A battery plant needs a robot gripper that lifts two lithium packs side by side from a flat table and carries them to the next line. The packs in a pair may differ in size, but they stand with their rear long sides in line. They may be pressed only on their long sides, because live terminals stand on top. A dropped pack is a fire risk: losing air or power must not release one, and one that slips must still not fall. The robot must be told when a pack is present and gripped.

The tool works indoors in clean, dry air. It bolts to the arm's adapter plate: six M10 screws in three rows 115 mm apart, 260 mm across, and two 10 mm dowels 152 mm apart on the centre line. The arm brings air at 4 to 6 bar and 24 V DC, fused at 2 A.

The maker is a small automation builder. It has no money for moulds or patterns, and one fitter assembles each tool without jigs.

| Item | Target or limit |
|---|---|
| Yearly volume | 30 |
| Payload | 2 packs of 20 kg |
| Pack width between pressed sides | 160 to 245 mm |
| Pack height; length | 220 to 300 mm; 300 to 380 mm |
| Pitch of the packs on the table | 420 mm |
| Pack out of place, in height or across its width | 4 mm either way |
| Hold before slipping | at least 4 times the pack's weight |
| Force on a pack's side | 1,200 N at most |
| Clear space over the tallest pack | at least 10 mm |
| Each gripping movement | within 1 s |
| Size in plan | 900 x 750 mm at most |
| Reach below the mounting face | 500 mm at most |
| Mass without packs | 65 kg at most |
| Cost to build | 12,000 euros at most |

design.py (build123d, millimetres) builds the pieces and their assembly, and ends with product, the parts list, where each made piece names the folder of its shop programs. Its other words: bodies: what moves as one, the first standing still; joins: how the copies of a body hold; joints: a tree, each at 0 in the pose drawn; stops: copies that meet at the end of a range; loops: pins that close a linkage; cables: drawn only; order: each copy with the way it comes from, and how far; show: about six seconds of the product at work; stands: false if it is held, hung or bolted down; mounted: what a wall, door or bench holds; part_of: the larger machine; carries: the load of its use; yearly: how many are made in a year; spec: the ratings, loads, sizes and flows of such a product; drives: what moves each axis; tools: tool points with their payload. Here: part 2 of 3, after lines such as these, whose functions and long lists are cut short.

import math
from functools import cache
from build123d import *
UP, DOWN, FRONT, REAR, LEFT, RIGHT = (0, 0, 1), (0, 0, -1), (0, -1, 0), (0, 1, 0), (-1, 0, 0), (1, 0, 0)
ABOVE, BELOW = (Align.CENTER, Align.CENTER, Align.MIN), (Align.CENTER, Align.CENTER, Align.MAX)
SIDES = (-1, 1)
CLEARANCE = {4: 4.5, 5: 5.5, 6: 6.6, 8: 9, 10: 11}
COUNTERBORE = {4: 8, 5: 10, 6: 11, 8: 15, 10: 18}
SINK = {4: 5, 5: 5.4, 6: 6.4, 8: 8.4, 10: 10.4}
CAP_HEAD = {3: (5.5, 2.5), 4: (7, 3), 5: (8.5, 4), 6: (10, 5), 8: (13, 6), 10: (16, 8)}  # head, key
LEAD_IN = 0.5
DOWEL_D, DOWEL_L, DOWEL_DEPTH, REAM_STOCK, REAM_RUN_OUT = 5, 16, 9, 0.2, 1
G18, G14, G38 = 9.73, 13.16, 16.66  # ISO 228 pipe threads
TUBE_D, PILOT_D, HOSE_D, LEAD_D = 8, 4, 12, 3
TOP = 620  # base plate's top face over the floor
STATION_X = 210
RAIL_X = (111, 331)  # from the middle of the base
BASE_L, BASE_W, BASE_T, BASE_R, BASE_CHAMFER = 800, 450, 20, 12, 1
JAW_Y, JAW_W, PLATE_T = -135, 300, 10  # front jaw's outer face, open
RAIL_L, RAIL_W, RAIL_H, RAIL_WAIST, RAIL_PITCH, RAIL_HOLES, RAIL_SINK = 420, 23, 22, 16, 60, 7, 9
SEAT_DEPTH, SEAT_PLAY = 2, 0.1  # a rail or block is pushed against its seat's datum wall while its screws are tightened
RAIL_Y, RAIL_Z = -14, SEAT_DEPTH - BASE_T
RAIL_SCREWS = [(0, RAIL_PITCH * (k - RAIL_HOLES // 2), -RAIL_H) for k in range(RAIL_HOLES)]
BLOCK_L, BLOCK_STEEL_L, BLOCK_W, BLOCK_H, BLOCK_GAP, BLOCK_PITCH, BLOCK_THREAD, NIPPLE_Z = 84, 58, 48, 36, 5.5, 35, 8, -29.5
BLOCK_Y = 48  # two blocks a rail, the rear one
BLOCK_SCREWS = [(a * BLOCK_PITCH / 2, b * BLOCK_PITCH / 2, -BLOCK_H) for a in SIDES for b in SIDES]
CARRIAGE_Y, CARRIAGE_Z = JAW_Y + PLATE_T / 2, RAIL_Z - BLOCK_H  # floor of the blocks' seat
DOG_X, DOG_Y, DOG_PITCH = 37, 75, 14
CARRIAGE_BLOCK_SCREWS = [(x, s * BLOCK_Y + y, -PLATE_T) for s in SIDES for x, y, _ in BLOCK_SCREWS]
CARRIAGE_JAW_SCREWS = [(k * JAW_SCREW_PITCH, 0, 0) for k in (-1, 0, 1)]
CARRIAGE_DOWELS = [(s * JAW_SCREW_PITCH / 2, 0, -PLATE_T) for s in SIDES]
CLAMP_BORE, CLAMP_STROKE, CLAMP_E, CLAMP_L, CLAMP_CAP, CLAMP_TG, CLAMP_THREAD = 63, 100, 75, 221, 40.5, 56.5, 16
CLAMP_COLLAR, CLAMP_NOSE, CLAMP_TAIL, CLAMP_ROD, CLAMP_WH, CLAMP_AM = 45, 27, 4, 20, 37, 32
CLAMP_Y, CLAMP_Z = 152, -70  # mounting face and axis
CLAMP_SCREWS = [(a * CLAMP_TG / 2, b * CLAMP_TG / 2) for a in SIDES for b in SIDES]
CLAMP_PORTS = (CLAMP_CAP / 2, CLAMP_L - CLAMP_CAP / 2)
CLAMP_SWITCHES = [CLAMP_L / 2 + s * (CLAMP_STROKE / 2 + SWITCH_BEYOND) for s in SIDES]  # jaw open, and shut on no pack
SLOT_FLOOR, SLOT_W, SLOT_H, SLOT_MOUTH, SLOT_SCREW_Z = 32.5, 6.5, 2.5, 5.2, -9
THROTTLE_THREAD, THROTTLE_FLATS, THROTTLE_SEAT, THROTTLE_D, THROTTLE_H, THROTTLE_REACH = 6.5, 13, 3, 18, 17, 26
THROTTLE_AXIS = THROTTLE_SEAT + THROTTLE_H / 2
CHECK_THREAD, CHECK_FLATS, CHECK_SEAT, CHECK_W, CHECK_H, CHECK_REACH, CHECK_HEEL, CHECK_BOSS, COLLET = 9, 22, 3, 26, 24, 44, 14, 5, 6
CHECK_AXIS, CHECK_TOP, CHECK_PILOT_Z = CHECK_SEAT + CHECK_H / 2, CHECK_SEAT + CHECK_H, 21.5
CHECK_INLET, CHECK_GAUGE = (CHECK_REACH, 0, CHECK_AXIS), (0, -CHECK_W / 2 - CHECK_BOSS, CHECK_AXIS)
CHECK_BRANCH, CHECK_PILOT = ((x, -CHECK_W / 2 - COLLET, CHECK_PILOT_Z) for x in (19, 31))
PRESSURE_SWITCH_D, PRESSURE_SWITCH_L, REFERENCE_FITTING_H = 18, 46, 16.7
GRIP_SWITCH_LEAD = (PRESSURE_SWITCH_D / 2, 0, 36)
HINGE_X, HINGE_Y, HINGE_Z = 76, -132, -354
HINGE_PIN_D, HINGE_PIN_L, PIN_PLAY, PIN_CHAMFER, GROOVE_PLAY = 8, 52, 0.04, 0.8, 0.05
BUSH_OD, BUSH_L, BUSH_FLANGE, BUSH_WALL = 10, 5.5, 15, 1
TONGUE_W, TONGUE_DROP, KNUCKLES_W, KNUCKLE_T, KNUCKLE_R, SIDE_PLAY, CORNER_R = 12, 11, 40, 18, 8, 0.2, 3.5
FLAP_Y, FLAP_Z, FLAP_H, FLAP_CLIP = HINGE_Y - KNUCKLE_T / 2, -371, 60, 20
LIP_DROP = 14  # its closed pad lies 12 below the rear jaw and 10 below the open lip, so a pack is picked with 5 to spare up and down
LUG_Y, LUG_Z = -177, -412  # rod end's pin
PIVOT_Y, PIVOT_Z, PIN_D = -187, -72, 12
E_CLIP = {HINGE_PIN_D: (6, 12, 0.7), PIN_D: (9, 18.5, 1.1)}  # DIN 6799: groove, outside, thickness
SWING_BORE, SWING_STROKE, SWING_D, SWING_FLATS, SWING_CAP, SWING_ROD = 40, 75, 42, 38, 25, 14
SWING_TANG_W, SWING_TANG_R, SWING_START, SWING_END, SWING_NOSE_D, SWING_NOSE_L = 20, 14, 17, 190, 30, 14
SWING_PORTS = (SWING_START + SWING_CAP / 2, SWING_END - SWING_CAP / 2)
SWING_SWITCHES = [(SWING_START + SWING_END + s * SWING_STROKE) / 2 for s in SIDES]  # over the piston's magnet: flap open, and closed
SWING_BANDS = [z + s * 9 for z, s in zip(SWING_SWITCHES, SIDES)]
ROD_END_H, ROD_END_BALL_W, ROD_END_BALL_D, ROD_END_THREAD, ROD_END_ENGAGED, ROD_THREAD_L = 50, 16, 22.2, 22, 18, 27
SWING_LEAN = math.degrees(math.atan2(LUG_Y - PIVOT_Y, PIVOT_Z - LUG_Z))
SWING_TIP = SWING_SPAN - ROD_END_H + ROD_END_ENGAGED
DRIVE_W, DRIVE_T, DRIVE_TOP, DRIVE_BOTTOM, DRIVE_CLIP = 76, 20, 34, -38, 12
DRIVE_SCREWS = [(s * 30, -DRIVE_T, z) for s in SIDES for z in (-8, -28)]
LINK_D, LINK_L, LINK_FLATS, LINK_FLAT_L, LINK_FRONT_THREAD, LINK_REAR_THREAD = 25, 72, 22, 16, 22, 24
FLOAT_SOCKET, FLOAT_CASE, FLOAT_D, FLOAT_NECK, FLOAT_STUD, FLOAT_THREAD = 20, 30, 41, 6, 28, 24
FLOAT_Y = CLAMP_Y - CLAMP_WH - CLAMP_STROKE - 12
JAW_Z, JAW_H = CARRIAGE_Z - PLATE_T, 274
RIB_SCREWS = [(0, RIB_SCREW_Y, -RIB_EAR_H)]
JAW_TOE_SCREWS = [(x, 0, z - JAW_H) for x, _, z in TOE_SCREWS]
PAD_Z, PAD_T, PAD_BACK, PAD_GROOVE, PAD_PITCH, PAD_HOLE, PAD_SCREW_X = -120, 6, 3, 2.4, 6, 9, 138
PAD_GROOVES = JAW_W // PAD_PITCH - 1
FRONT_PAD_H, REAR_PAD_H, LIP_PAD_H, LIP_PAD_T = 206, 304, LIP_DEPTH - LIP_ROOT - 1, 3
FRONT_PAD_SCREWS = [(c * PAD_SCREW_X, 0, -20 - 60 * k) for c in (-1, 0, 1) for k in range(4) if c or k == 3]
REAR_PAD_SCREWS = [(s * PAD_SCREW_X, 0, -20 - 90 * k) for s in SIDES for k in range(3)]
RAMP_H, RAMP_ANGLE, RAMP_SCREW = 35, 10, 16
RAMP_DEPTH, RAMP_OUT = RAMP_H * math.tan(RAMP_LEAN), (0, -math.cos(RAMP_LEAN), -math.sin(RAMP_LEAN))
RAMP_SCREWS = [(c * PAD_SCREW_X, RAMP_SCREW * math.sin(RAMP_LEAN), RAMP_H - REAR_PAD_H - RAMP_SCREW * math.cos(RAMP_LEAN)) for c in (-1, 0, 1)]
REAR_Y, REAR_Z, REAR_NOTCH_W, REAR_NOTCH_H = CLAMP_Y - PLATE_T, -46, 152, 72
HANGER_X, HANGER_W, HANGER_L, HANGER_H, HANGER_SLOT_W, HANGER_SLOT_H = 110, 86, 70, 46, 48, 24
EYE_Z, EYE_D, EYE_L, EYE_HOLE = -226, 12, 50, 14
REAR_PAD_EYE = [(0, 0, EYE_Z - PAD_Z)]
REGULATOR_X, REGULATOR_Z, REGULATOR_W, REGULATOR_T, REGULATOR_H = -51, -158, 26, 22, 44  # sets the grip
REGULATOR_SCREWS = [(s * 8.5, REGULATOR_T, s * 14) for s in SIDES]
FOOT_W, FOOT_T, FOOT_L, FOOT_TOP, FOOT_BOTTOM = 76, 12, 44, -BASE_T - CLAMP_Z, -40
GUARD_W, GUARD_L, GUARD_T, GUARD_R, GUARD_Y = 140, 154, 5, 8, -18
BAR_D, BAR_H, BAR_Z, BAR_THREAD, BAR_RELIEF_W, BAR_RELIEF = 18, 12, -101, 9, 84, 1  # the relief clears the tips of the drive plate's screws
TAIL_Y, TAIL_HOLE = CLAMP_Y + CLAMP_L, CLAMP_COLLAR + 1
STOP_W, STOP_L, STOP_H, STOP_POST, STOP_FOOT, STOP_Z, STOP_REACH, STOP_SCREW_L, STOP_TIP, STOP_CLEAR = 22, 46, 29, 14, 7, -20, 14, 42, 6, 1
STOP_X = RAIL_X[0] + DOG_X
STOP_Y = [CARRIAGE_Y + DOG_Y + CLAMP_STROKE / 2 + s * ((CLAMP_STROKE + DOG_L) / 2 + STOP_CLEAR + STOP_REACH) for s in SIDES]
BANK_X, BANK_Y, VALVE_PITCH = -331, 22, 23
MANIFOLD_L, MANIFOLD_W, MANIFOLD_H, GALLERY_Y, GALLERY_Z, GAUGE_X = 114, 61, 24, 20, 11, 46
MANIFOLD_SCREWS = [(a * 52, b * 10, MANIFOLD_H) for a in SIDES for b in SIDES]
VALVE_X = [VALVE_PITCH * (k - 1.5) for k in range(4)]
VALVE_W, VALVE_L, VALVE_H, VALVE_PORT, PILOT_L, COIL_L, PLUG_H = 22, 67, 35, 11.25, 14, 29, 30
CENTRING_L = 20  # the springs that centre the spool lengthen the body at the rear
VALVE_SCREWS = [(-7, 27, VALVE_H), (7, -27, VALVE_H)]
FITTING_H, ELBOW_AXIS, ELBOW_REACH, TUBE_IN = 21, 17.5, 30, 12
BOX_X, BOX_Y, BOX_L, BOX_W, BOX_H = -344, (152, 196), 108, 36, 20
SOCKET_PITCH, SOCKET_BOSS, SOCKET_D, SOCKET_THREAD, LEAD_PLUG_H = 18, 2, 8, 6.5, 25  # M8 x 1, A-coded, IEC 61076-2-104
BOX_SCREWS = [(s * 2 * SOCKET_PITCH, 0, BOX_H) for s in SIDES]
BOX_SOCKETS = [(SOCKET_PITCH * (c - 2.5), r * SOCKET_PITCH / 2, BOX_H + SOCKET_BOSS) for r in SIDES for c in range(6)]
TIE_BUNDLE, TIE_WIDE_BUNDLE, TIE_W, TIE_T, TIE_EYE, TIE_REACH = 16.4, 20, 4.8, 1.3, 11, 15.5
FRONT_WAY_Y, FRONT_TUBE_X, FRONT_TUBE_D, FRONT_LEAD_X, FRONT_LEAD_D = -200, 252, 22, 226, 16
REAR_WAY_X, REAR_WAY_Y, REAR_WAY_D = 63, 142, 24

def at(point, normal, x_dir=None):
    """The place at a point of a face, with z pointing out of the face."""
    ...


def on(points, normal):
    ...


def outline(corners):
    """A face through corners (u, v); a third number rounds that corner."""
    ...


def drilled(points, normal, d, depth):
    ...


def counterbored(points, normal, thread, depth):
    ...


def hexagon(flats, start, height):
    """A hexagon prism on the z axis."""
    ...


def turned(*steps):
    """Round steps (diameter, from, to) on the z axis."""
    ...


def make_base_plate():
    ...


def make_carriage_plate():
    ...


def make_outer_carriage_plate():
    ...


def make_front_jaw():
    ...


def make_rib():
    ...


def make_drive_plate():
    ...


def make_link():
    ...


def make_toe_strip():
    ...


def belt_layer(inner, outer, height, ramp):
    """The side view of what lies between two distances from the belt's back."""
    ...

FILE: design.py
def pad(height, ramp, screws, eyes):
    """Its back lies on y = 0, and its ribs face the front."""
    with BuildPart() as mat:
        with BuildSketch(Plane.YZ):
            add(belt_layer(0, PAD_T, height, ramp))
        extrude(amount=JAW_W / 2, both=True)
        with BuildSketch(Plane.YZ):
            add(belt_layer(PAD_BACK, PAD_T + 1, height, ramp))
        groove = extrude(amount=PAD_GROOVE / 2, both=True, mode=Mode.PRIVATE)
        with GridLocations(PAD_PITCH, 1, PAD_GROOVES, 1):
            add(groove, mode=Mode.SUBTRACT)
        for points, normal in screws:
            with on(points, normal):
                Cylinder(CLEARANCE[4] / 2, 2 * PAD_T, mode=Mode.SUBTRACT)
                with Locations((0, 0, PAD_BACK)):
                    Cylinder(PAD_HOLE / 2, PAD_T, align=ABOVE, mode=Mode.SUBTRACT)
        if eyes:
            drilled(eyes, REAR, EYE_HOLE, PAD_T)
    return mat.part


@cache
def make_front_pad():
    return pad(FRONT_PAD_H, 0, [(FRONT_PAD_SCREWS, FRONT)], [])


@cache
def make_rear_pad():
    return pad(REAR_PAD_H, RAMP_H, [(REAR_PAD_SCREWS, FRONT), (RAMP_SCREWS, RAMP_OUT)], REAR_PAD_EYE)


@cache
def make_lip_pad():
    with BuildPart() as mat:
        Box(JAW_W, LIP_PAD_H, LIP_PAD_T, align=(Align.CENTER, Align.MAX, Align.MIN))
    return mat.part


def rail_section(play):
    w, n, h = RAIL_W / 2 + play, RAIL_WAIST / 2 + play, RAIL_H + play
    half = [(w, 0), (w, -4.5), (n, -9), (n, -12), (w, -17), (w - 4.5, -h)]
    return outline(half + [(-x, z) for x, z in reversed(half)])


@cache
def make_rail():
    with BuildPart() as rail:
        with BuildSketch(Plane.XZ):
            add(rail_section(0))
        extrude(amount=RAIL_L / 2, both=True)
        ends = rail.edges().group_by(Axis.Y)
        chamfer(ends[0] + ends[-1], LEAD_IN)
        drilled(RAIL_SCREWS, DOWN, 7, RAIL_H)
        drilled(RAIL_SCREWS, DOWN, COUNTERBORE[6], RAIL_SINK)
    return rail.part


@cache
def make_guide_block():
    with BuildPart() as block:
        with Locations((0, 0, -BLOCK_GAP)):
            Box(BLOCK_W, BLOCK_STEEL_L, BLOCK_H - BLOCK_GAP, align=BELOW)
            chamfer(block.edges().filter_by(Axis.Y).group_by(Axis.Z)[0], 0.8)
            Box(BLOCK_W - 1, BLOCK_L, BLOCK_H - BLOCK_GAP - 1, align=BELOW)  # end caps with their wipers
        with BuildSketch(Plane.XZ):
            add(rail_section(0.1))
        extrude(amount=BLOCK_L / 2, both=True, mode=Mode.SUBTRACT)
        drilled(BLOCK_SCREWS, DOWN, 6, BLOCK_THREAD)
        drilled([(0, -BLOCK_L / 2, NIPPLE_Z)], FRONT, 6, BLOCK_THREAD)
    return block.part


GREASE_NIPPLE_D = 6  # thread, major diameter
GREASE_NIPPLE_DEEP = 5.5  # length of the thread
GREASE_NIPPLE_AF = 9  # hexagon, across flats
GREASE_NIPPLE_BODY = 8  # height of the hexagon
GREASE_NIPPLE_ANGLE = 45  # the head's lean from the thread's axis
GREASE_NIPPLE_Z = 4.5  # height at which the head's axis leaves the thread's
GREASE_NIPPLE_OUT = 5.0  # along the head's axis to its foot
GREASE_NIPPLE_HEAD = 6.5  # diameter of the head's bead, which the coupler grips


def make_grease_nipple_nipple():
    lean = math.radians(GREASE_NIPPLE_ANGLE)
    along = (math.sin(lean), 0, math.cos(lean))
    with BuildPart() as nipple:
        Cylinder(GREASE_NIPPLE_D / 2, GREASE_NIPPLE_DEEP, align=(Align.CENTER, Align.CENTER, Align.MAX))
        chamfer(nipple.edges().group_by(Axis.Z)[0], 0.6)
        with BuildSketch():
            RegularPolygon(GREASE_NIPPLE_AF / 2, 6, major_radius=False, rotation=30)  # a flat faces +x
        extrude(amount=GREASE_NIPPLE_BODY)
        with BuildSketch(Plane(origin=(0, 0, GREASE_NIPPLE_Z), x_dir=(along[2], 0, -along[0]), z_dir=(0, -1, 0))):  # half the head
            f = GREASE_NIPPLE_OUT
            Polygon((0, 0), (3, 0), (3, f), (2.45, f + 1.4), (2.45, f + 2.8), (GREASE_NIPPLE_HEAD / 2, f + 3.8), (GREASE_NIPPLE_HEAD / 2, f + 4.9), (1.6, f + 7.5), (0, f + 7.5), align=None)
        revolve(axis=Axis((0, 0, GREASE_NIPPLE_Z), along))
        with Locations(Plane(origin=(0, 0, GREASE_NIPPLE_Z), x_dir=(along[2], 0, -along[0]), z_dir=along).offset(GREASE_NIPPLE_OUT + 7.5)):
            Cylinder(1, 1, mode=Mode.SUBTRACT)
            with Locations((0, 0, -0.9)):
                Sphere(0.9)  # the ball that closes it
        with Locations((0, 0, -GREASE_NIPPLE_DEEP)):
            Cylinder(1.25, GREASE_NIPPLE_DEEP + GREASE_NIPPLE_Z, align=(Align.CENTER, Align.CENTER, Align.MIN), mode=Mode.SUBTRACT)
    return nipple.part


@cache
def make_clamp_cylinder():
    """The rod points to +z, the ports face -y."""
    with BuildPart() as body:
        with Locations((0, 0, -CLAMP_CAP / 2), (0, 0, CLAMP_CAP / 2 - CLAMP_L)):
            Box(CLAMP_E, CLAMP_E, CLAMP_CAP)
        fillet(body.edges().filter_by(Axis.Z), 7.5)
        with BuildSketch(Plane.XY.offset(-CLAMP_CAP)):
            RectangleRounded(CLAMP_E - 3, CLAMP_E - 3, 9)
        extrude(amount=2 * CLAMP_CAP - CLAMP_L)
        with BuildSketch():
            with PolarLocations(SLOT_FLOOR, 2):  # T-slots for the switches
                Rectangle(SLOT_H, SLOT_W, align=(Align.MIN, Align.CENTER))
                Rectangle(CLAMP_E / 2 - SLOT_FLOOR, SLOT_MOUTH, align=(Align.MIN, Align.CENTER))
        extrude(amount=-CLAMP_L, mode=Mode.SUBTRACT)
        turned((CLAMP_COLLAR - 0.1, 0, CLAMP_NOSE), (CLAMP_COLLAR - 0.1, -CLAMP_L, -CLAMP_L - CLAMP_TAIL))
        drilled([(0, 0, -CLAMP_CAP)], UP, CLAMP_BORE, CLAMP_L - 2 * CLAMP_CAP)
        drilled([(0, 0, CLAMP_NOSE)], UP, CLAMP_ROD + 0.1, CLAMP_NOSE + CLAMP_CAP)
        drilled([(x, y, 0) for x, y in CLAMP_SCREWS], UP, 8, CLAMP_THREAD)
        drilled([(x, y, -CLAMP_L) for x, y in CLAMP_SCREWS], DOWN, 8, CLAMP_THREAD)
        drilled([(0, -CLAMP_E / 2, -z) for z in CLAMP_PORTS], FRONT, G38, 10)
        drilled([(s * 22, -CLAMP_E / 2, -z) for s, z in zip(SIDES, CLAMP_PORTS)], FRONT, 6, 1.5)  # cushion screws
    return body.part


@cache
def make_clamp_rod():
    low = CLAMP_CAP - CLAMP_L + 0.1
    with BuildPart() as rod:
        turned((CLAMP_BORE - 0.1, low, -CLAMP_CAP - CLAMP_STROKE - 0.1), (CLAMP_ROD, low, CLAMP_WH), (16, CLAMP_WH, CLAMP_WH + CLAMP_AM))
        chamfer(rod.edges().group_by(Axis.Z)[-1], 1)
        with Locations(*[(s * 17, 0, CLAMP_WH) for s in SIDES]):
            Box(17, CLAMP_ROD, 7, align=BELOW, mode=Mode.SUBTRACT)  # spanner flats
    return rod.part


@cache
def make_floating_joint():
    neck = FLOAT_SOCKET + FLOAT_CASE
    with BuildPart() as joint:
        turned((FLOAT_D, FLOAT_SOCKET, neck))
        chamfer(joint.edges().filter_by(GeomType.CIRCLE), 2)
        add(hexagon(24, 0, FLOAT_SOCKET))
        add(hexagon(19, neck, FLOAT_NECK))
        turned((16, neck + FLOAT_NECK, neck + FLOAT_NECK + FLOAT_STUD))
        chamfer(joint.edges().group_by(Axis.Z)[-1], 1)
        drilled([(0, 0, 0)], DOWN, 16, FLOAT_THREAD)
    return joint.part


@cache
def make_flap_cylinder():
    """Hangs from its pivot at the origin, with the ports to the front."""
    with BuildPart() as body:
        turned((SWING_D, -SWING_START, -SWING_END))
        chamfer(body.edges().filter_by(GeomType.CIRCLE), 1)
        for z in SWING_PORTS:
            with Locations((0, 0, -z)), PolarLocations(SWING_FLATS, 4):
                Box(SWING_FLATS, SWING_D, SWING_CAP, mode=Mode.SUBTRACT)  # flats of the end caps
        with Locations((0, 0, -SWING_START - SWING_CAP - 4), (0, 0, SWING_CAP + 4 - SWING_END)):
            Torus(SWING_D / 2 + 0.8, 1.5, mode=Mode.SUBTRACT)  # barrel rolled into the caps
        turned((SWING_NOSE_D, -SWING_END, -SWING_END - SWING_NOSE_L))
        with Locations((0, 0, -SWING_START)):
            Box(SWING_TANG_W, 2 * SWING_TANG_R, SWING_START + SWING_TANG_R, align=ABOVE)
        chamfer(body.edges().group_by(Axis.Z)[-1] + body.edges().group_by(Axis.Z)[0], 1)
        drilled([(SWING_TANG_W / 2, 0, 0)], RIGHT, PIN_D, SWING_TANG_W)
        drilled([(0, 0, -SWING_START - SWING_CAP)], UP, SWING_BORE - 0.6, SWING_END - SWING_START - 2 * SWING_CAP)
        drilled([(0, 0, -SWING_END - SWING_NOSE_L)], DOWN, SWING_ROD + 0.1, SWING_NOSE_L + SWING_CAP)
        drilled([(0, -SWING_FLATS / 2, -z) for z in SWING_PORTS], FRONT, G18, 8)
    return body.part


@cache
def make_flap_rod():
    """Drawn fully out, against the bumper that stops the closed flap."""
    low, shoulder = SWING_CAP - SWING_END + 0.05, ROD_THREAD_L - SWING_TIP
    with BuildPart() as rod:
        turned((SWING_BORE - 0.7, low, -SWING_START - SWING_CAP - SWING_STROKE), (SWING_ROD, low, shoulder), (12, shoulder, -SWING_TIP))
        chamfer(rod.edges().group_by(Axis.Z)[0], 0.8)
    return rod.part


@cache
def make_rod_end():
    """The ball's bore runs along x, the shank points up."""
    with BuildPart() as body:
        Cylinder(15, 12, rotation=(0, 90, 0))
        fillet(body.edges().filter_by(GeomType.CIRCLE), 1.8)
        with Locations((0, 0, 12)):
            Cone(5.5, 17.5 / 2, 8, align=ABOVE)
        turned((17.5, 20, ROD_END_H))
        add(hexagon(19, ROD_END_H - 6.5, 6.5))
        drilled([(0, 0, ROD_END_H)], UP, 12, ROD_END_THREAD)
        Sphere(ROD_END_BALL_D / 2 + 0.03, mode=Mode.SUBTRACT)
    return body.part


@cache
def make_rod_end_ball():
    with BuildPart() as ball:
        Sphere(ROD_END_BALL_D / 2)
        Box(ROD_END_BALL_W, ROD_END_BALL_D, ROD_END_BALL_D, mode=Mode.INTERSECT)
        drilled([(ROD_END_BALL_W / 2, 0, 0)], RIGHT, PIN_D, ROD_END_BALL_W)
    return ball.part


@cache
def make_hinge_bush():
    with BuildPart() as bush:
        turned((BUSH_OD, BUSH_WALL - BUSH_L, 0), (BUSH_FLANGE, 0, BUSH_WALL))
        chamfer(bush.edges().group_by(Axis.Z)[0], 0.3)
        drilled([(0, 0, BUSH_WALL)], UP, HINGE_PIN_D, BUSH_L)
    return bush.part


def needle(top):
    """A speed controller's needle, knob and lock nut."""
    turned((4, top, top + 14))
    with Locations((0, 0, top + 13)):
        Cylinder(4, 5.4, align=ABOVE)
        with Locations((0, 0, 5.4)):
            Cone(4, 3.4, 0.6, align=ABOVE)
    add(hexagon(8, top + 7, 3))


@cache
def make_throttle_stem():
    top = THROTTLE_SEAT + THROTTLE_H
    with BuildPart() as stem:
        turned((G18, -THROTTLE_THREAD, THROTTLE_SEAT), (G18 - 1, THROTTLE_SEAT, top))
        needle(top)
        add(hexagon(THROTTLE_FLATS, 0, THROTTLE_SEAT))
        add(hexagon(THROTTLE_FLATS - 1, top, 6))
        drilled([(0, 0, -THROTTLE_THREAD)], DOWN, G18 / 2, THROTTLE_THREAD + THROTTLE_AXIS)
    return stem.part


@cache
def make_throttle_banjo():
    """The tube goes in from +x."""
    with BuildPart() as banjo:
        turned((THROTTLE_D, THROTTLE_SEAT, THROTTLE_SEAT + THROTTLE_H))
        chamfer(banjo.edges().filter_by(GeomType.CIRCLE), 1)
        with on([(0, 0, THROTTLE_AXIS)], RIGHT):
            turned((14.5, 0, THROTTLE_REACH - 3), (10, 0, THROTTLE_REACH), (13, THROTTLE_REACH - 1.8, THROTTLE_REACH))
        drilled([(0, 0, THROTTLE_SEAT + THROTTLE_H)], UP, G18 - 0.95, THROTTLE_H)
        drilled([(THROTTLE_REACH, 0, THROTTLE_AXIS)], RIGHT, TUBE_D + 0.2, TUBE_IN + 2)
    return banjo.part


@cache
def make_switch_band():
    r = SWING_D / 2
    with BuildPart() as band:
        Cylinder(r + 0.5, 9)
        with Locations((r - 2, -8, 0)):
            Box(12, 6, 9, align=(Align.MIN, Align.CENTER, Align.CENTER))  # the ears that its screw draws together
        with on([(r + 6, -11, 0)], FRONT):
            turned((5.5, 0, 2.5))
        Cylinder(r, 9, mode=Mode.SUBTRACT)
    return band.part


@cache
def make_band_switch():
    with BuildPart() as switch:
        with Locations((SWING_D / 2 + 0.5, 0, 0)):
            Box(7, 10, 26, align=(Align.MIN, Align.CENTER, Align.CENTER))
        chamfer(switch.edges().group_by(Axis.X)[-1], 0.8)
        drilled([(SWING_D / 2 + 4, 0, 13)], UP, LEAD_D + 0.2, 4)
    return switch.part


@cache
def make_slot_switch():
    with BuildPart() as switch:
        with Locations((SLOT_H, 0, 0)):
            Box(SLOT_H - 0.2, SLOT_W - 0.2, 26, align=(Align.MAX, Align.CENTER, Align.CENTER))
            Box(4 - SLOT_H, SLOT_MOUTH - 0.2, 26, align=(Align.MIN, Align.CENTER, Align.CENTER))
            with Locations((0, 0, 10)):
                Box(8 - SLOT_H, SLOT_MOUTH - 0.2, 6, align=(Align.MIN, Align.CENTER, Align.CENTER))
        drilled([(8, 0, 10)], RIGHT, LEAD_D + 0.2, 4)
        drilled([(4, 0, SLOT_SCREW_Z)], RIGHT, 3, 4)
    return switch.part


@cache
def make_set_screw():
    with BuildPart() as screw:
        turned((3, -4, 0))
        chamfer(screw.edges().group_by(Axis.Z)[0], 0.5)
        add(hexagon(1.5, -2, 2), mode=Mode.SUBTRACT)
    return screw.part


@cache
def make_pack_sensor():
    """The lens looks to +z."""
    with BuildPart() as sensor:
        turned((EYE_D, -EYE_L, 0))
        chamfer(sensor.edges().filter_by(GeomType.CIRCLE), 0.6)
        drilled([(0, 0, 0)], UP, 9, 0.5)
        drilled([(0, 0, -EYE_L)], DOWN, LEAD_D + 0.2, 4)
    return sensor.part


def push_in_ports(mouths, way, tube):
    """Collets that stand on a valve's face."""
    with on(mouths, way):
        turned((1.25 * tube + 4, -COLLET, 0))
    drilled(mouths, way, tube + 0.2, TUBE_IN + 2)


@cache
def make_grip_regulator():
    """In line: from the valve on top, to the cylinder's check valve below."""
    with BuildPart() as block:
        Box(REGULATOR_W, REGULATOR_T, REGULATOR_H, align=(Align.CENTER, Align.MIN, Align.CENTER))
        chamfer(block.edges().filter_by(Axis.Z), 1)
        with on([(0, REGULATOR_T, 0)], REAR):
            turned((18, 0, 14), (6, 14, 24), (14, 22, 30))  # spring case, spindle and knob
        add(at((0, REGULATOR_T, 0), REAR) * hexagon(10, 14, 3))  # lock nut
        for way in (UP, DOWN):
            push_in_ports([(0, REGULATOR_T / 2, way[2] * (REGULATOR_H / 2 + COLLET))], way, TUBE_D)
        drilled(REGULATOR_SCREWS, REAR, CLEARANCE[4], REGULATOR_T)
    return block.part


@cache
def make_check_valve_stem():
    """A hollow screw with the poppet inside; it draws the body tight onto the cylinder's port."""
    with BuildPart() as stem:
        turned((G38, -CHECK_THREAD, CHECK_TOP))
        add(hexagon(CHECK_FLATS, CHECK_TOP, 6))
        needle(CHECK_TOP)
        drilled([(0, 0, -CHECK_THREAD)], DOWN, G38 / 2, CHECK_THREAD + CHECK_AXIS)
    return stem.part


@cache
def make_check_valve():
    """The branch taps the inlet, for the other port's pilot; the gauge port lies on the cylinder's side of the poppet."""
    with BuildPart() as body:
        with Locations((-CHECK_HEEL, 0, CHECK_AXIS)):
            Box(CHECK_HEEL + CHECK_REACH - COLLET, CHECK_W, CHECK_H, align=(Align.MIN, Align.CENTER, Align.CENTER))
        fillet(body.edges().filter_by(Axis.Z), 2)
        turned((CHECK_FLATS, 0, CHECK_SEAT))  # bonded seal
        with on([CHECK_GAUGE], FRONT):
            turned((16, -CHECK_BOSS, 0))
        with Locations((25, 0, CHECK_TOP)):
            turned((7, 0, 3))  # bleed button
        push_in_ports([CHECK_INLET], RIGHT, TUBE_D)
        push_in_ports([CHECK_BRANCH, CHECK_PILOT], FRONT, PILOT_D)
        drilled([CHECK_GAUGE], FRONT, G18, 8)
        drilled([CHECK_GAUGE], FRONT, 3, CHECK_W / 2)
        drilled([(0, 0, CHECK_TOP)], UP, G38 + 0.2, CHECK_TOP)
    return body.part


@cache
def make_grip_switch():
    """Its thread senses the rod side, and the collet at its end the cap side."""
    with BuildPart() as switch:
        turned((G18, -7, 0), (PRESSURE_SWITCH_D, 0, PRESSURE_SWITCH_L))
        chamfer(switch.edges().group_by(Axis.Z)[-1], 2)
        add(hexagon(19, 0, 9))
        push_in_ports([(0, 0, PRESSURE_SWITCH_L + COLLET)], UP, PILOT_D)
        drilled([(0, 0, -7)], DOWN, 3, 10)
        drilled([GRIP_SWITCH_LEAD], RIGHT, LEAD_D + 0.2, 4)
    return switch.part


@cache
def make_reference_fitting():
    with BuildPart() as fitting:
        turned((G18, -6, 0), (9.8, 0, REFERENCE_FITTING_H - 2.2), (6, 0, REFERENCE_FITTING_H), (8, REFERENCE_FITTING_H - 1.2, REFERENCE_FITTING_H))
        add(hexagon(13, 0, 5))
        drilled([(0, 0, REFERENCE_FITTING_H)], UP, 3, REFERENCE_FITTING_H + 6)
        drilled([(0, 0, REFERENCE_FITTING_H)], UP, PILOT_D + 0.2, 15)
    return fitting.part


@cache
def make_stop_screw():
    with BuildPart() as screw:
        turned((8, -STOP_SCREW_L, -STOP_TIP))
        chamfer(screw.edges().group_by(Axis.Z)[0], 0.6)
        add(hexagon(4, -STOP_SCREW_L, 5), mode=Mode.SUBTRACT)
        turned((10, -STOP_TIP, 0))  # urethane tip
        chamfer(screw.edges().group_by(Axis.Z)[-1], 1)
    return screw.part


MANIFOLD_VALVE_HOLES = [(v + x, y, MANIFOLD_H) for v in VALVE_X for x, y, _ in VALVE_SCREWS]
MANIFOLD_EXHAUSTS = [(-MANIFOLD_L / 2, s * GALLERY_Y, GALLERY_Z) for s in SIDES]
MANIFOLD_SUPPLY, MANIFOLD_GAUGE = (MANIFOLD_L / 2, 0, GALLERY_Z), (GAUGE_X, MANIFOLD_W / 2, GALLERY_Z)


@cache
def make_manifold():
    with BuildPart() as manifold:
        Box(MANIFOLD_L, MANIFOLD_W, MANIFOLD_H, align=ABOVE)
        chamfer(manifold.edges().filter_by(Axis.X), 0.8)
        for ports, way in ((MANIFOLD_EXHAUSTS, LEFT), ([MANIFOLD_SUPPLY], RIGHT)):
            drilled(ports, way, G14, 10)
            drilled(ports, way, 10, MANIFOLD_L / 2 + VALVE_X[-1] + 4)
        drilled([MANIFOLD_GAUGE], REAR, G18, 8)
        drilled([MANIFOLD_GAUGE], REAR, 4, MANIFOLD_W / 2)
        drilled([(x, k * GALLERY_Y, MANIFOLD_H) for x in VALVE_X for k in (-1, 0, 1)], UP, 6, MANIFOLD_H - GALLERY_Z)
        drilled(MANIFOLD_VALVE_HOLES, UP, 3, 7)
        drilled(MANIFOLD_SCREWS, UP, CLEARANCE[4], MANIFOLD_H)
    return manifold.part


VALVE_OUTLETS = [(0, s * VALVE_PORT, VALVE_H) for s in SIDES]
VALVE_ENDS = {-1: -VALVE_L / 2, 1: VALVE_L / 2 + CENTRING_L}
COIL_Y = {s: y + s * (PILOT_L + COIL_L / 2) for s, y in VALVE_ENDS.items()}
PLUG_TOP = VALVE_H - 2 + PLUG_H
GLANDS = {s: (0, y - s * 5, PLUG_TOP + 5) for s, y in COIL_Y.items()}


@cache
def make_valve_body():
    with BuildPart() as body:
        with Locations((0, CENTRING_L / 2, 0)):
            Box(VALVE_W, VALVE_L + CENTRING_L, VALVE_H, align=ABOVE)
        fillet(body.edges().filter_by(Axis.Y), 1)
        drilled(VALVE_OUTLETS, UP, G14, 10)
        drilled([(0, k * GALLERY_Y, 0) for k in (-1, 0, 1)], DOWN, 6, 10)
        drilled(VALVE_SCREWS, UP, 3.3, VALVE_H)
    return body.part


@cache
def make_valve_coils():
    """Pilot block, coil, nut and plug at each end of the spool."""
    axis = VALVE_H - 2 - COIL_L / 2
    with BuildPart() as coils:
        for s, y in COIL_Y.items():
            with Locations((0, VALVE_ENDS[s] + s * PILOT_L / 2, VALVE_H / 2)):
                Box(VALVE_W - 1, PILOT_L, VALVE_H - 1)
            with Locations((0, y, axis)):
                Box(VALVE_W, COIL_L, COIL_L)
            with Locations((0, y, PLUG_TOP)):
                Box(VALVE_W - 1.5, COIL_L - 2, PLUG_H, align=BELOW)
        chamfer(coils.edges().group_by(Axis.Z)[-1], 1.5)
        for s, y in COIL_Y.items():
            with on([(0, y + s * COIL_L / 2, axis)], (0, s, 0)):
                turned((18, 0, 5))
            drilled([(0, y + s * (COIL_L / 2 + 5), axis)], (0, s, 0), 14, 1)
            with Locations(GLANDS[s]):
                turned((11, -5, 0))  # cable gland
            drilled([GLANDS[s]], UP, LEAD_D + 0.2, 5)
            drilled([(0, y + s * 7, PLUG_TOP)], UP, 5, 1.5)
    return coils.part


@cache
def make_valve_fitting(bleed):
    with BuildPart() as fitting:
        turned((G14, -7, 0), (13.8, 0, FITTING_H - 2.5), (10, 0, FITTING_H), (12, FITTING_H - 1.4, FITTING_H))
        add(hexagon(16, 0, 5.5))
        if bleed:
            with on([(0, 0, 11)], FRONT):
                turned((7, 0, 9), (4, 9, 11))  # bleed button
        drilled([(0, 0, FITTING_H)], UP, 6, FITTING_H + 7)
        drilled([(0, 0, FITTING_H)], UP, TUBE_D + 0.2, 18.5)
    return fitting.part


@cache
def make_supply_elbow():
    """The hose goes in from +x."""
    with BuildPart() as elbow:
        turned((G14, -7, 0), (19, 5.5, ELBOW_AXIS))
        add(hexagon(16, 0, 5.5))
        with on([(0, 0, ELBOW_AXIS)], RIGHT):
            turned((20, 0, ELBOW_REACH - 3), (14, 0, ELBOW_REACH), (17, ELBOW_REACH - 1.9, ELBOW_REACH))
        with Locations((0, 0, ELBOW_AXIS)):
            Sphere(10.4)
        drilled([(0, 0, -7)], DOWN, 8.4, ELBOW_AXIS + 11)
        drilled([(ELBOW_REACH, 0, ELBOW_AXIS)], RIGHT, 8, ELBOW_REACH)
        drilled([(ELBOW_REACH, 0, ELBOW_AXIS)], RIGHT, HOSE_D + 0.2, 23)
    return elbow.part


@cache
def make_silencer():
    with BuildPart() as silencer:
        turned((G14, -7, 0), (12, 0, 7))
        add(hexagon(15, 0, 4.5))
        drilled([(0, 0, -7)], DOWN, 8, 11)
    return silencer.part


PLUG_FLATS, PLUG_L = 19, 44


@cache
def make_supply_plug():
    """Euro profile, DN 7.2; the hose goes in at the origin, and the nose points to +z."""
    with BuildPart() as plug:
        turned((17, 0, 14), (12, 14, 29), (9.2, 29, 33), (11.8, 33, 36), (10, 36, PLUG_L))
        chamfer(plug.edges().group_by(Axis.Z)[-1], 0.6)
        add(hexagon(PLUG_FLATS, 14, 9))
        drilled([(0, 0, 0)], DOWN, 7.2, PLUG_L)
        drilled([(0, 0, 0)], DOWN, HOSE_D + 0.2, 13)
    return plug.part


@cache
def make_pressure_switch():
    with BuildPart() as switch:
        turned((G18, -7, 0), (PRESSURE_SWITCH_D, 0, PRESSURE_SWITCH_L))
        chamfer(switch.edges().group_by(Axis.Z)[-1], 2)
        add(hexagon(19, 0, 9))
        drilled([(0, 0, -7)], DOWN, 3, 10)
        drilled([(0, 0, PRESSURE_SWITCH_L)], UP, LEAD_D + 0.2, 4)
    return switch.part


SOCKET_PINS = [(-1.47, 0.85), (1.47, 0.85), (0, -1.7)]  # their pattern keys the plug


@cache
def make_distributor():
    """Twelve M8 sockets on top; the robot's cable plugs into the M16 connector at the left end."""
    with BuildPart() as box:
        with BuildSketch():
            RectangleRounded(BOX_L, BOX_W, 3)
        extrude(amount=BOX_H)
        chamfer(box.edges().group_by(Axis.Z)[-1], 1)
        with Locations(*BOX_SOCKETS):
            Cylinder(5.5, SOCKET_BOSS, align=BELOW)
        drilled(BOX_SOCKETS, UP, SOCKET_D, SOCKET_THREAD + 1.5)
        drilled([(x + u, y + v, z - SOCKET_THREAD - 1.5) for x, y, z in BOX_SOCKETS for u, v in SOCKET_PINS], UP, 1.1, 4)
        with on([(-BOX_L / 2, 0, BOX_H / 2)], LEFT):
            turned((18, 0, 2), (16, 0, 12))
        drilled([(-BOX_L / 2 - 12, 0, BOX_H / 2)], LEFT, 13, 9)
        counterbored(BOX_SCREWS, UP, 4, BOX_H)
    return box.part


@cache
def make_lead_plug():
    with BuildPart() as plug:
        turned((SOCKET_D, -SOCKET_THREAD, 0), (10, 0, 6), (9, 6, 17))
        with Locations((0, 0, 17)):
            Cone(4.5, 3, LEAD_PLUG_H - 17, align=ABOVE)  # bend relief
        with Locations(*[(u, v, -SOCKET_THREAD) for u, v in SOCKET_PINS]):
            Cylinder(0.5, 5, align=BELOW)
        drilled([(0, 0, LEAD_PLUG_H)], UP, LEAD_D + 0.2, 6)
    return plug.part


@cache
def make_socket_cap():
    with BuildPart() as cap:
        turned((SOCKET_D, -SOCKET_THREAD, 0), (11, 0, 4))
        chamfer(cap.edges().group_by(Axis.Z)[-1], LEAD_IN)
    return cap.part


def tie_loop(bundle):
    """A closed tie round the x axis, with its head on top."""
    Cylinder(bundle / 2 + TIE_T, TIE_W, rotation=(0, 90, 0))
    with Locations((0, 0, bundle / 2)):
        Box(TIE_W + 2, 7, 5, align=ABOVE)
    Cylinder(bundle / 2, TIE_W, rotation=(0, 90, 0), mode=Mode.SUBTRACT)


@cache
def make_cable_tie(bundle):
    with BuildPart() as tie:
        tie_loop(bundle)
    return tie.part


@cache
def make_eye_tie():
    with BuildPart() as tie:
        turned((13, 0, TIE_EYE))
        Box(TIE_W, TIE_REACH, TIE_T, align=(Align.CENTER, Align.MAX, Align.MIN))
        with Locations((0, -TIE_REACH, TIE_BUNDLE / 2 + TIE_T)):
            tie_loop(TIE_BUNDLE)
        drilled([(0, 0, TIE_EYE)], UP, 6.4, TIE_EYE)
    return tie.part


@cache
def make_cap_screw(d, length):
    head, key = CAP_HEAD[d]
    with BuildPart() as screw:
        turned((head, 0, d), (d, -length, 0))
        chamfer(screw.edges().group_by(Axis.Z)[-1], d * 0.08)
        chamfer(screw.edges().group_by(Axis.Z)[0], min(0.6, d * 0.12))
        add(hexagon(key, 0.45 * d, d), mode=Mode.SUBTRACT)
    return screw.part


@cache
def make_button_screw(length):
    with BuildPart() as screw:
        with BuildSketch(Plane.XZ):
            with BuildLine():
                Polyline((1.55, 2.2), (0, 2.2), (0, -length), (1.5, -length), (2, 0.5 - length), (2, 0), (3.8, 0), (3.8, 0.33))
                RadiusArc((3.8, 0.33), (1.55, 2.2), -4)
            make_face()
        revolve(axis=Axis.Z)
        add(hexagon(2.5, 0.7, 2), mode=Mode.SUBTRACT)
    return screw.part


THIN_NUT = {8: (13, 4), 12: (18, 6), 16: (24, 8)}  # ISO 4035: flats, height


@cache
def make_thin_nut(d):
    flats, height = THIN_NUT[d]
    with BuildPart() as nut:
        turned((flats * 1.16, 0, height))
        chamfer(nut.edges().filter_by(GeomType.CIRCLE), flats * 0.07)
        add(hexagon(flats, 0, height), mode=Mode.INTERSECT)
        drilled([(0, 0, height)], UP, d, height)
    return nut.part


@cache
def make_e_clip(shaft):
    groove, outside, thickness = E_CLIP[shaft]
    with BuildPart() as clip:
        with BuildSketch():
            Circle(outside / 2)
            Circle(groove / 2, mode=Mode.SUBTRACT)
            Polygon((0, 0), (outside / 2, -0.75 * outside / 2), (outside / 2, 0.75 * outside / 2), align=None, mode=Mode.SUBTRACT)
            Rectangle(outside, 0.86 * groove, align=(Align.MIN, Align.CENTER), mode=Mode.SUBTRACT)
        extrude(amount=thickness)
    return clip.part


@cache
def make_dowel(length=DOWEL_L):
    with BuildPart() as dowel:
        turned((DOWEL_D, 0, length))
        chamfer(dowel.edges().filter_by(GeomType.CIRCLE), 0.5)
    return dowel.part


# Where the pieces lie. Lists run through the left station, then the right one.
BASE = Pos(0, 0, TOP)
TURNED = Rot(0, 0, 180)


def stations(*places):
    return [BASE * Pos(s * STATION_X, 0, 0) * p for s in SIDES for p in places]


def each(parents, *places):
    return [parent * p for parent in parents for p in places]


def seats(points, normal, sink=0):
    return [at(p, normal) * Pos(0, 0, -sink) for p in points]


def clips(pins, span):
    return each(pins, *[at((0, 0, s * (span / 2 + SIDE_PLAY)), (0, 0, s), (1, 0, 0)) for s in SIDES])


rails = [BASE * Pos(s * x, RAIL_Y, RAIL_Z) for s in SIDES for x in RAIL_X]
carriages = [BASE * Pos(s * x, CARRIAGE_Y, CARRIAGE_Z) for s in SIDES for x in RAIL_X]  # inner, then outer
blocks = each(carriages, Pos(0, -BLOCK_Y, BLOCK_H), Pos(0, BLOCK_Y, BLOCK_H) * TURNED)
front_jaws = stations(Pos(0, JAW_Y, JAW_Z))
ribs = each(front_jaws, *[Pos(s * HINGE_X, 0, 0) for s in SIDES])
drive_plates = stations(Pos(0, JAW_Y, CLAMP_Z))
brackets = stations(Pos(0, PIVOT_Y, PIVOT_Z))
barrels = each(brackets, Rot(SWING_LEAN, 0, 0))
left_hinges, right_hinges = (stations(Pos(s * HINGE_X, HINGE_Y, HINGE_Z)) for s in SIDES)
hinges = stations(*[Pos(s * HINGE_X, HINGE_Y, HINGE_Z) for s in SIDES])
flaps = stations(Pos(0, FLAP_Y, FLAP_Z))
lips = each(flaps, Pos(0, PLATE_T, -FLAP_H - LIP_DROP))
lugs = stations(Pos(0, LUG_Y, LUG_Z))
ACROSS = at((0, 0, 0), RIGHT, UP)
hinge_pins, lug_pins, pivot_pins = each(hinges, ACROSS), each(lugs, ACROSS), each(brackets, ACROSS)
front_pads = stations(Pos(0, JAW_Y + PLATE_T, PAD_Z) * TURNED)
rear_pads = stations(Pos(0, REAR_Y, PAD_Z))
rear_jaws = stations(Pos(0, REAR_Y, REAR_Z))
hangers = stations(*[Pos(s * HANGER_X, CLAMP_Y, -BASE_T) for s in SIDES])
feet = stations(Pos(0, CLAMP_Y, CLAMP_Z))
clamps = each(feet, at((0, 0, 0), FRONT, RIGHT))

guards = each(feet, Pos(0, GUARD_Y, FOOT_BOTTOM))
guard_bars = stations(Pos(0, JAW_Y + PLATE_T, BAR_Z))
tails = stations(Pos(0, TAIL_Y, 0))
straps = stations(Pos(0, CLAMP_Y, EYE_Z))
checks = each(clamps, *[at((0, -CLAMP_E / 2, -z), FRONT, way) for z, way in zip(CLAMP_PORTS, (RIGHT, LEFT))])  # rod end, then cap end
grip_switches, reference_fittings = (each(checks[k::2], at(CHECK_GAUGE, FRONT, RIGHT)) for k in range(2))
regulators = stations(Pos(REGULATOR_X, CLAMP_Y, REGULATOR_Z))
dogs = [BASE * Pos(s * STOP_X, CARRIAGE_Y + DOG_Y, CARRIAGE_Z + SEAT_DEPTH) for s in SIDES]
stops = [BASE * Pos(s * STOP_X, y, -BASE_T) * turn for s in SIDES for y, turn in zip(STOP_Y, (TURNED, Pos()))]
bank = BASE * Pos(BANK_X, BANK_Y, 0)
valves = [bank * Pos(x, 0, MANIFOLD_H) for x in VALVE_X]
fittings = each(valves, *[Pos(outlet) * turn for outlet, turn in zip(VALVE_OUTLETS, (Pos(), TURNED))])
boxes = [BASE * Pos(BOX_X, y, 0) for y in BOX_Y]  # coils and supply switch, then the stations' sensors
sockets = each(boxes, *[Pos(p) for p in BOX_SOCKETS])
SPARE_SOCKETS = (5, 10, 11)
lead_plugs = [p for k, p in enumerate(sockets) if k not in SPARE_SOCKETS]
elbow = bank * at(MANIFOLD_SUPPLY, RIGHT, FRONT) * Rot(0, 0, -8)
supply_plug = at((-280, -350, PLUG_FLATS / 2), FRONT, RIGHT)
pressure_switch = bank * at(MANIFOLD_GAUGE, REAR, RIGHT)
THROTTLE_TURNS = ((235, 130), (290, 50))  # outlets of the upper and lower flap throttle at each station
flap_throttles = [barrel * at((0, -SWING_FLATS / 2, -z), FRONT, RIGHT) * Rot(0, 0, turn)
                  for barrel, turns in zip(barrels, THROTTLE_TURNS) for z, turn in zip(SWING_PORTS, turns)]
bands, band_switches = (each(barrels, *[Pos(0, 0, -z) * Rot(0, 0, 15) for z in places]) for places in (SWING_BANDS, SWING_SWITCHES))
slot_switches = each(clamps, *[Pos(SLOT_FLOOR, 0, -z) for z in CLAMP_SWITCHES])
pack_sensors = stations(at((0, REAR_Y + 1, EYE_Z), FRONT))
eye_ties = [BASE * Pos(s * RAIL_X[0], RAIL_Y + RAIL_SCREWS[0][1], 0) for s in SIDES] + [BASE * Pos(-RAIL_X[0], RAIL_Y + RAIL_SCREWS[-1][1], 0) * TURNED]

# Tubes and leads. A run is a polygon whose corners are rounded as widely as its legs allow.
STATION_NAMES = ("left", "right")
BLUE, WHITE = "#1668d8 plastic", "white plastic"
PAIR = TUBE_D / 2 + 0.2  # half the spacing of two tubes side by side
FRONT_TIE_Y, REAR_TIE_Y, TIE_Z = RAIL_Y + RAIL_SCREWS[0][1] - TIE_REACH, RAIL_Y + RAIL_SCREWS[-1][1] + TIE_REACH, TIE_BUNDLE / 2 + TIE_T


def spots(*points, x=0):
    return [Vector(x + p[0], p[1], TOP + p[2]) for p in points]


def mouth(place, point, way, inside, outside):
    """Two corners on the axis of a port: the one within it, and one in front of it."""
    return [(place * Pos(Vector(point) + Vector(way) * step)).position for step in (-inside, outside)]


def run(body, corners):
    legs = [b - a for a, b in zip(corners, corners[1:])]
    bends = [0, *[math.tan(math.radians(a.get_angle(b)) / 2) for a, b in zip(legs, legs[1:])], 0]
    room = [leg.length / max(a + b, 1e-6) for leg, a, b in zip(legs, bends, bends[1:])]
    reach = [0, *[bend * min(a, b) for bend, a, b in zip(bends[1:], room, room[1:])], 0]
    points = []
    for k, leg in enumerate(legs):
        way, start, end = leg.normalized(), reach[k], leg.length - reach[k + 1]
        steps = (start, end) if end - start > 2 and (k == 0 or start > 0.1) else (0 if k == 0 else end,)
        points += [[body, list(corners[k] + way * step), list(way)] for step in steps]
    return points


def beside(corners, across, over):
    """The corners of one strand of a bundle."""
    legs = [(b - a).normalized() for a, b in zip(corners, corners[1:])]
    ways = [(a + b).normalized() for a, b in zip([legs[0], *legs], [*legs, legs[-1]])]
    sides = [way.cross(Vector(UP)).normalized() for way in ways]
    return [p + side * across + side.cross(way) * over for p, way, side in zip(corners, ways, sides)]


def cable(d, finish, *runs):
    return {"d": d, "finish": finish, "through": [point for r in runs for point in r]}


def from_valve(k, rise):
    return mouth(fittings[k], (0, 0, FITTING_H), UP, TUBE_IN, rise)


def into_throttle(place, outside):
    return mouth(place, (THROTTLE_REACH, 0, THROTTLE_AXIS), RIGHT, TUBE_IN, outside)[::-1]


def collet(place, point, way, outside, inside=TUBE_IN):
    """Like a mouth, but the tube leaves it straight."""
    return [mouth(place, point, way, inside, 0)[0], *mouth(place, point, way, 0, outside)]


def regulator_port(station, way, outside):
    return collet(regulators[station], (0, REGULATOR_T / 2, way[2] * (REGULATOR_H / 2 + COLLET)), way, outside)


def into_plug(k, outside):
    return collet(sockets[k], (0, 0, LEAD_PLUG_H), UP, outside, 4)[::-1]


FRONT_BUNDLE = spots((-380, -88, 136), (-376, -140, 72), (-348, -178, 20), (-296, -192, 18))
REAR_TIE = (-165, REAR_TIE_Y, TIE_Z + 2)
REAR_BUNDLE = spots((-312, 88, 158), (-294, 160, 48), (-238, REAR_TIE_Y, TIE_Z + 4), REAR_TIE, (-RAIL_X[0], REAR_TIE_Y, TIE_Z))


def flap_tubes():
    """Valves 1 and 2 feed the flap cylinders along the front edge; the last span hangs free for the jaw's travel."""
    loops = (spots((-31, -250, -74), (-36, -266, -104), (-82, -252, -178), (-82, -196, -196), x=-STATION_X),
             spots((84, -252, -86), (96, -254, -122), (52, -224, -164), x=STATION_X))
    spread = [Vector(0.88, 0, -0.48) * -PAIR, Vector(0.88, 0, -0.48) * PAIR, Vector(REAR) * PAIR, Vector(FRONT) * PAIR]
    tubes = []
    for k, (across, over, rise, outlet) in enumerate(((1, -1, 50, 22), (1, 1, 62, 30), (-1, -1, 48, 36), (-1, 1, 60, 30))):
        station, y = k // 2, PAIR * (-1, 1, 1, -1)[k]
        corners = from_valve(k, rise) + beside(FRONT_BUNDLE, across * PAIR, over * PAIR)
        if station:
            corners += spots((-222, -176 + y, 7), (-150, FRONT_TIE_Y + y, TIE_Z), (150, FRONT_TIE_Y + y, TIE_Z), (200, FRONT_WAY_Y + y, 24), (FRONT_TUBE_X, FRONT_WAY_Y + y, 20))
        else:
            corners += spots((4 - FRONT_TUBE_X, FRONT_WAY_Y + y + 6, 18 + over * PAIR))
        corners += spots((SIDES[station] * FRONT_TUBE_X, FRONT_WAY_Y + y - 2.5, -BASE_T))
        hanging = [corner + spread[k] for corner in loops[station]] + into_throttle(flap_throttles[k], outlet)
        tubes.append(cable(TUBE_D, BLUE, run("frame", corners), run(f"{STATION_NAMES[station]} barrel", hanging)))
    return tubes


def clamp_tubes():
    """Valves 3 and 4 feed the check valves on the clamp cylinders along the rear edge; the gripping air passes a regulator first."""
    tubes = []
    for k, side in enumerate(SIDES):
        hole = side * PAIR - REAR_WAY_X
        left = from_valve(6 + k, 82 - 12 * k) + spots((-298 + 9 * k, 84, 162 - 12 * k)) + spots((hole, REAR_WAY_Y, 50), (hole + 3, REAR_WAY_Y, -50), x=-STATION_X)
        right = from_valve(4 + k, 84 - 12 * k) + beside(REAR_BUNDLE, side * PAIR, 0) + spots((0, REAR_TIE_Y - side * PAIR, TIE_Z))
        right += spots((-150, REAR_WAY_Y - side * PAIR, 24), *[(-REAR_WAY_X, REAR_WAY_Y - side * PAIR, z) for z in (24, -BASE_T)], (hole, REAR_WAY_Y - side * PAIR, -60), x=STATION_X)
        for station, corners in enumerate((left, right)):
            if side > 0:
                corners += regulator_port(station, UP, 20)[::-1]
            else:
                corners += spots((-66, REAR_WAY_Y + 2, -100), x=SIDES[station] * STATION_X) + collet(checks[2 * station + 1], CHECK_INLET, RIGHT, 30)[::-1]
            tubes.append(cable(TUBE_D, BLUE, run("frame", corners)))
    for station, s in enumerate(SIDES):
        to_rod_end = spots((72, 174, -208), x=s * STATION_X) + collet(checks[2 * station], CHECK_INLET, RIGHT, 28)[::-1]
        tubes.append(cable(TUBE_D, BLUE, run("frame", regulator_port(station, DOWN, 26) + to_rod_end)))
    return tubes


def pilot_tubes():
    """Under each clamp cylinder: from each check valve's branch to the other's pilot, and from the cap side to the grip switch."""
    tubes = []
    for station, (switch, fitting) in enumerate(zip(grip_switches, reference_fittings)):
        rod_end, cap_end = checks[2 * station:2 * station + 2]
        for near, far in ((CHECK_BRANCH, CHECK_PILOT), (CHECK_PILOT, CHECK_BRANCH)):
            tubes.append(collet(rod_end, near, FRONT, 56) + collet(cap_end, far, FRONT, 30)[::-1])
        tubes.append([mouth(switch, (0, 0, PRESSURE_SWITCH_L + COLLET), UP, TUBE_IN, 0)[0], mouth(fitting, (0, 0, REFERENCE_FITTING_H), UP, TUBE_IN, 0)[0]])
    return [cable(PILOT_D, BLUE, run("frame", corners)) for corners in tubes]


def flap_leads():
    """From the band switches, through the front holes, to a coil of spare length over the valves."""
    leads = []
    for k, switch in enumerate(band_switches):
        station, low = divmod(k, 2)
        s, y = SIDES[station], FRONT_WAY_Y + 4 * low - 2
        start = mouth(switch, (SWING_D / 2 + 4, 0, 13), UP, 3, 10)
        if station:
            loop = [(46, -190, -146), (52, -222, -130), (36, -250, -90)] if low else [(52, -184, -114), (54, -188, -152), (28, -206, -162), (44, -226, -138), (30, -250, -90)]
            over = 6.4 * (2 * low - 1)
            top = spots((FRONT_LEAD_X, y, 9 + 2 * low), (204, y - 4, 9 + 2 * low), (150, FRONT_TIE_Y, TIE_Z + over), (-135, FRONT_TIE_Y, TIE_Z + over),
                        (-160 - 12 * low, -150, 3 + 14 * low), (-160 - 12 * low, -100 - 4 * low, 3), (-235, -96 - 4 * low, 10), (-268, -66 - 4 * low, 52))
        else:
            hank = [(5 + 14 * a, -216 - 1.5 * n, -156 + 14 * b) for n, (a, b) in enumerate(((1, -1), (-1, -1), (-1, 1), (1, 1), (1, -1), (-1, -1)))]
            loop = [(34, -200, -172), (26, -230, -150), (16, -244, -122), (16, -250, -96)] if low else [(44, -192, -114), (22, -214, -128), *hank, (-8, -230, -136), (8, -250, -98)]
            top = spots((-FRONT_LEAD_X + 4 * low, y, 30), (-232 - 4 * low, -140, 30), (-276 - 4 * low, -78 - 4 * low, 66))
        r, y = 27 + 3 * k, -62 - 3.5 * k
        coil = spots((-310 + r, y, 118 + r), (-310 - r, y + 8, 128 + r), (-310 - r, y - 2, 118 - r), (-310 + r, y - 6, 112 - r), (-310 + r, y + 18, 124 + 4 * k),
                     (-331, -30, 112 + 4 * k), (-331, 100, 112 + 4 * k))
        fixed = spots((s * FRONT_LEAD_X, FRONT_WAY_Y + 4 * low - 2, -BASE_T - 2)) + top + coil + into_plug((13, 12, 19, 18)[k], 52 + 6 * k)
        leads.append(cable(LEAD_D, WHITE, run(f"{STATION_NAMES[station]} barrel", start + spots(*loop, x=s * STATION_X)), run("frame", fixed)))
    return leads


def clamp_leads():
    """From the slot switches, grip switches and pack sensors, through the rear holes, to the second distributor."""
    leads = []
    for station, s in enumerate(SIDES):
        starts = [mouth(p, (8, 0, 10), RIGHT, 3, 11 + 4 * k) for k, p in enumerate(slot_switches[2 * station:2 * station + 2])]
        starts.append(collet(grip_switches[station], GRIP_SWITCH_LEAD, RIGHT, 50, 3))
        starts.append(collet(pack_sensors[station], (0, 0, -EYE_L), DOWN, 16, 3) + spots((62, 205, -190), (63, 196, -100), x=s * STATION_X))
        for k, start in enumerate(starts):
            x = REAR_WAY_X - 8.5 + 3.5 * k
            corners = start + spots((x - 3, 175, -40), (x, REAR_WAY_Y, -40), (x, REAR_WAY_Y, 18 + 3.5 * k), x=s * STATION_X)
            if station:
                y, z = ((-1.6, -6.3), (1.6, -6.3), (-1.6, 6.3), (1.6, 6.3))[k]
                corners += spots((225, REAR_TIE_Y + 4 * k, 26), (70, REAR_TIE_Y + 10 + 4 * k, TIE_Z + z), (-70, REAR_TIE_Y + y, TIE_Z + z), (-175, REAR_TIE_Y + y, TIE_Z + z + 2),
                                 (-250, 200 + 3.5 * k, 16 + z), (-280 + 2 * k, 205, 58 + 5 * k))
            else:
                corners += spots((-200, 162 + 3.5 * k, 30 + 2 * k), (-262, 187, 57 + 5 * k))
            leads.append(cable(LEAD_D, WHITE, run("frame", corners + into_plug(17 + 6 * station - k, 14 + 5 * k))))
    return leads


def valve_leads():
    """From the coils and the supply's pressure switch to the first distributor."""
    leads = []
    for k, valve in enumerate(valves):
        lane = VALVE_X[k] - VALVE_PITCH / 2
        front = mouth(valve, GLANDS[-1], UP, 4, 12) + spots((lane, -8, 100), (lane, 118, 91), x=BANK_X) + into_plug(k, 20)
        rear = mouth(valve, GLANDS[1], UP, 4, 14) + into_plug(6 + k, 44)
        leads += [front, rear]
    leads.append(collet(pressure_switch, (0, 0, PRESSURE_SWITCH_L), UP, 28, 3) + spots((-296, 129, 60)) + into_plug(4, 13))
    return [cable(LEAD_D, WHITE, run("frame", corners)) for corners in leads]


def supply_hose():
    corners = mouth(elbow, (ELBOW_REACH, 0, ELBOW_AXIS), RIGHT, 20, 100) + spots((-254, -196, 48), (-260, -266, 22), (-274, -272, -260))
    return cable(HOSE_D, "#d9cf9f plastic", run("frame", corners + mouth(supply_plug, (0, 0, 0), DOWN, 11, 80)[::-1]))


def tied(point, way, head):
    """The place of a tie round tubes that pass the point along this way, with its head to one side."""
    return BASE * at(point, Vector(way).cross(Vector(head)).cross(Vector(way)), way)


bundle_ties = [tied(point, way, UP) for point, way in (((-367, -152, 55), (8, -11, -15)), ((-326, -183, 21), (18, -7, -5)), ((-308, -189, 18), (19, -5, -1)))]
pair_ties = [tied((-241, -250, -74), (-3, -10, -17), LEFT), tied((-292, -238, -182), (-2, 18, -8), LEFT),
             tied((294, -252, -86), (7, -2, -19), FRONT), tied((280, -236, -147), (-13, 9, -13), FRONT), tied(REAR_TIE, RIGHT, UP),
             tied((227, FRONT_WAY_Y, 19), (9, 0, -4), UP)]
CABLES = [supply_hose(), *flap_tubes(), *clamp_tubes(), *pilot_tubes(), *flap_leads(), *clamp_leads(), *valve_leads()]

if __name__ == "__main__":
    grease_nipple = make_grease_nipple_nipple()
    assembly = Compound(children=[
        BASE * make_base_plate(),  # Base plate-1
        *[p * make_rail() for p in rails],  # Rail
        *[p * make_cap_screw(6, 25) for p in each(rails, *seats(RAIL_SCREWS, DOWN, RAIL_SINK))],  # Rail screw
        *[p * make_guide_block() for p in blocks],  # Guide block
        *[p * grease_nipple for p in each(blocks, at((0, -BLOCK_L / 2, NIPPLE_Z), FRONT, DOWN))],  # Grease nipple
        *[p * make_carriage_plate() for p in carriages[::2]],  # Carriage plate
        *[p * make_outer_carriage_plate() for p in carriages[1::2]],  # Outer carriage plate
        *[p * make_cap_screw(6, 10) for p in each(carriages, *seats(CARRIAGE_BLOCK_SCREWS, DOWN, SINK[6]))],  # Block screw
        *[p * make_cap_screw(5, 16) for p in each(carriages, *seats(CARRIAGE_JAW_SCREWS, UP, SINK[5]))],  # Jaw screw
        *[p * make_dowel() for p in each(carriages, *seats(CARRIAGE_DOWELS, UP, DOWEL_L / 2))],  # Jaw dowel
        *[p * make_front_jaw() for p in front_jaws],  # Front jaw
        *[p * make_rib() for p in ribs],  # Rib
        *[p * make_cap_screw(5, 30) for p in each(ribs, *seats(RIB_SCREWS, DOWN))],  # Rib screw
        *[p * make_front_pad() for p in front_pads],  # Front pad
        *[p * make_button_screw(10) for p in each(front_pads, *seats(FRONT_PAD_SCREWS, FRONT, -PAD_BACK))],  # Front pad screw
        *[p * make_toe_strip() for p in each(front_jaws, Pos(0, PLATE_T, -JAW_H))],  # Toe strip
        *[p * make_cap_screw(4, 10) for p in each(front_jaws, *seats(JAW_TOE_SCREWS, FRONT, SINK[4]))],  # Toe screw
        *[p * make_drive_plate() for p in drive_plates],  # Drive plate
        *[p * make_cap_screw(8, 30) for p in each(drive_plates, *seats(DRIVE_SCREWS, FRONT))],  # Drive plate screw
        *[p * make_link() for p in each(drive_plates, at((0, 0, 0), REAR, RIGHT))],  # Link
        *[p * make_cap_screw(10, 25) for p in each(drive_plates, *seats([(0, -DRIVE_T, 0)], FRONT, SINK[10]))],  # Link screw
        *[p * make_thin_nut(16) for p in each(drive_plates, at((0, LINK_L, 0), REAR, RIGHT))],  # Link nut
        *[p * make_floating_joint() for p in stations(at((0, FLOAT_Y, CLAMP_Z), FRONT, RIGHT))],  # Floating joint
        *[p * make_thin_nut(16) for p in stations(at((0, FLOAT_Y, CLAMP_Z), REAR, RIGHT))],  # Clamp rod nut
        *[p * make_clamp_rod() for p in each(clamps, Pos(0, 0, CLAMP_STROKE))],  # Clamp rod
        *[p * make_clamp_cylinder() for p in clamps],  # Clamp cylinder
        *[p * make_check_valve_stem() for p in checks],  # Check valve stem
        *[p * make_check_valve() for p in checks],  # Check valve
        *[p * make_grip_switch() for p in grip_switches],  # Grip switch
        *[p * make_reference_fitting() for p in reference_fittings],  # Reference fitting
        *[p * make_slot_switch() for p in slot_switches],  # Slot switch
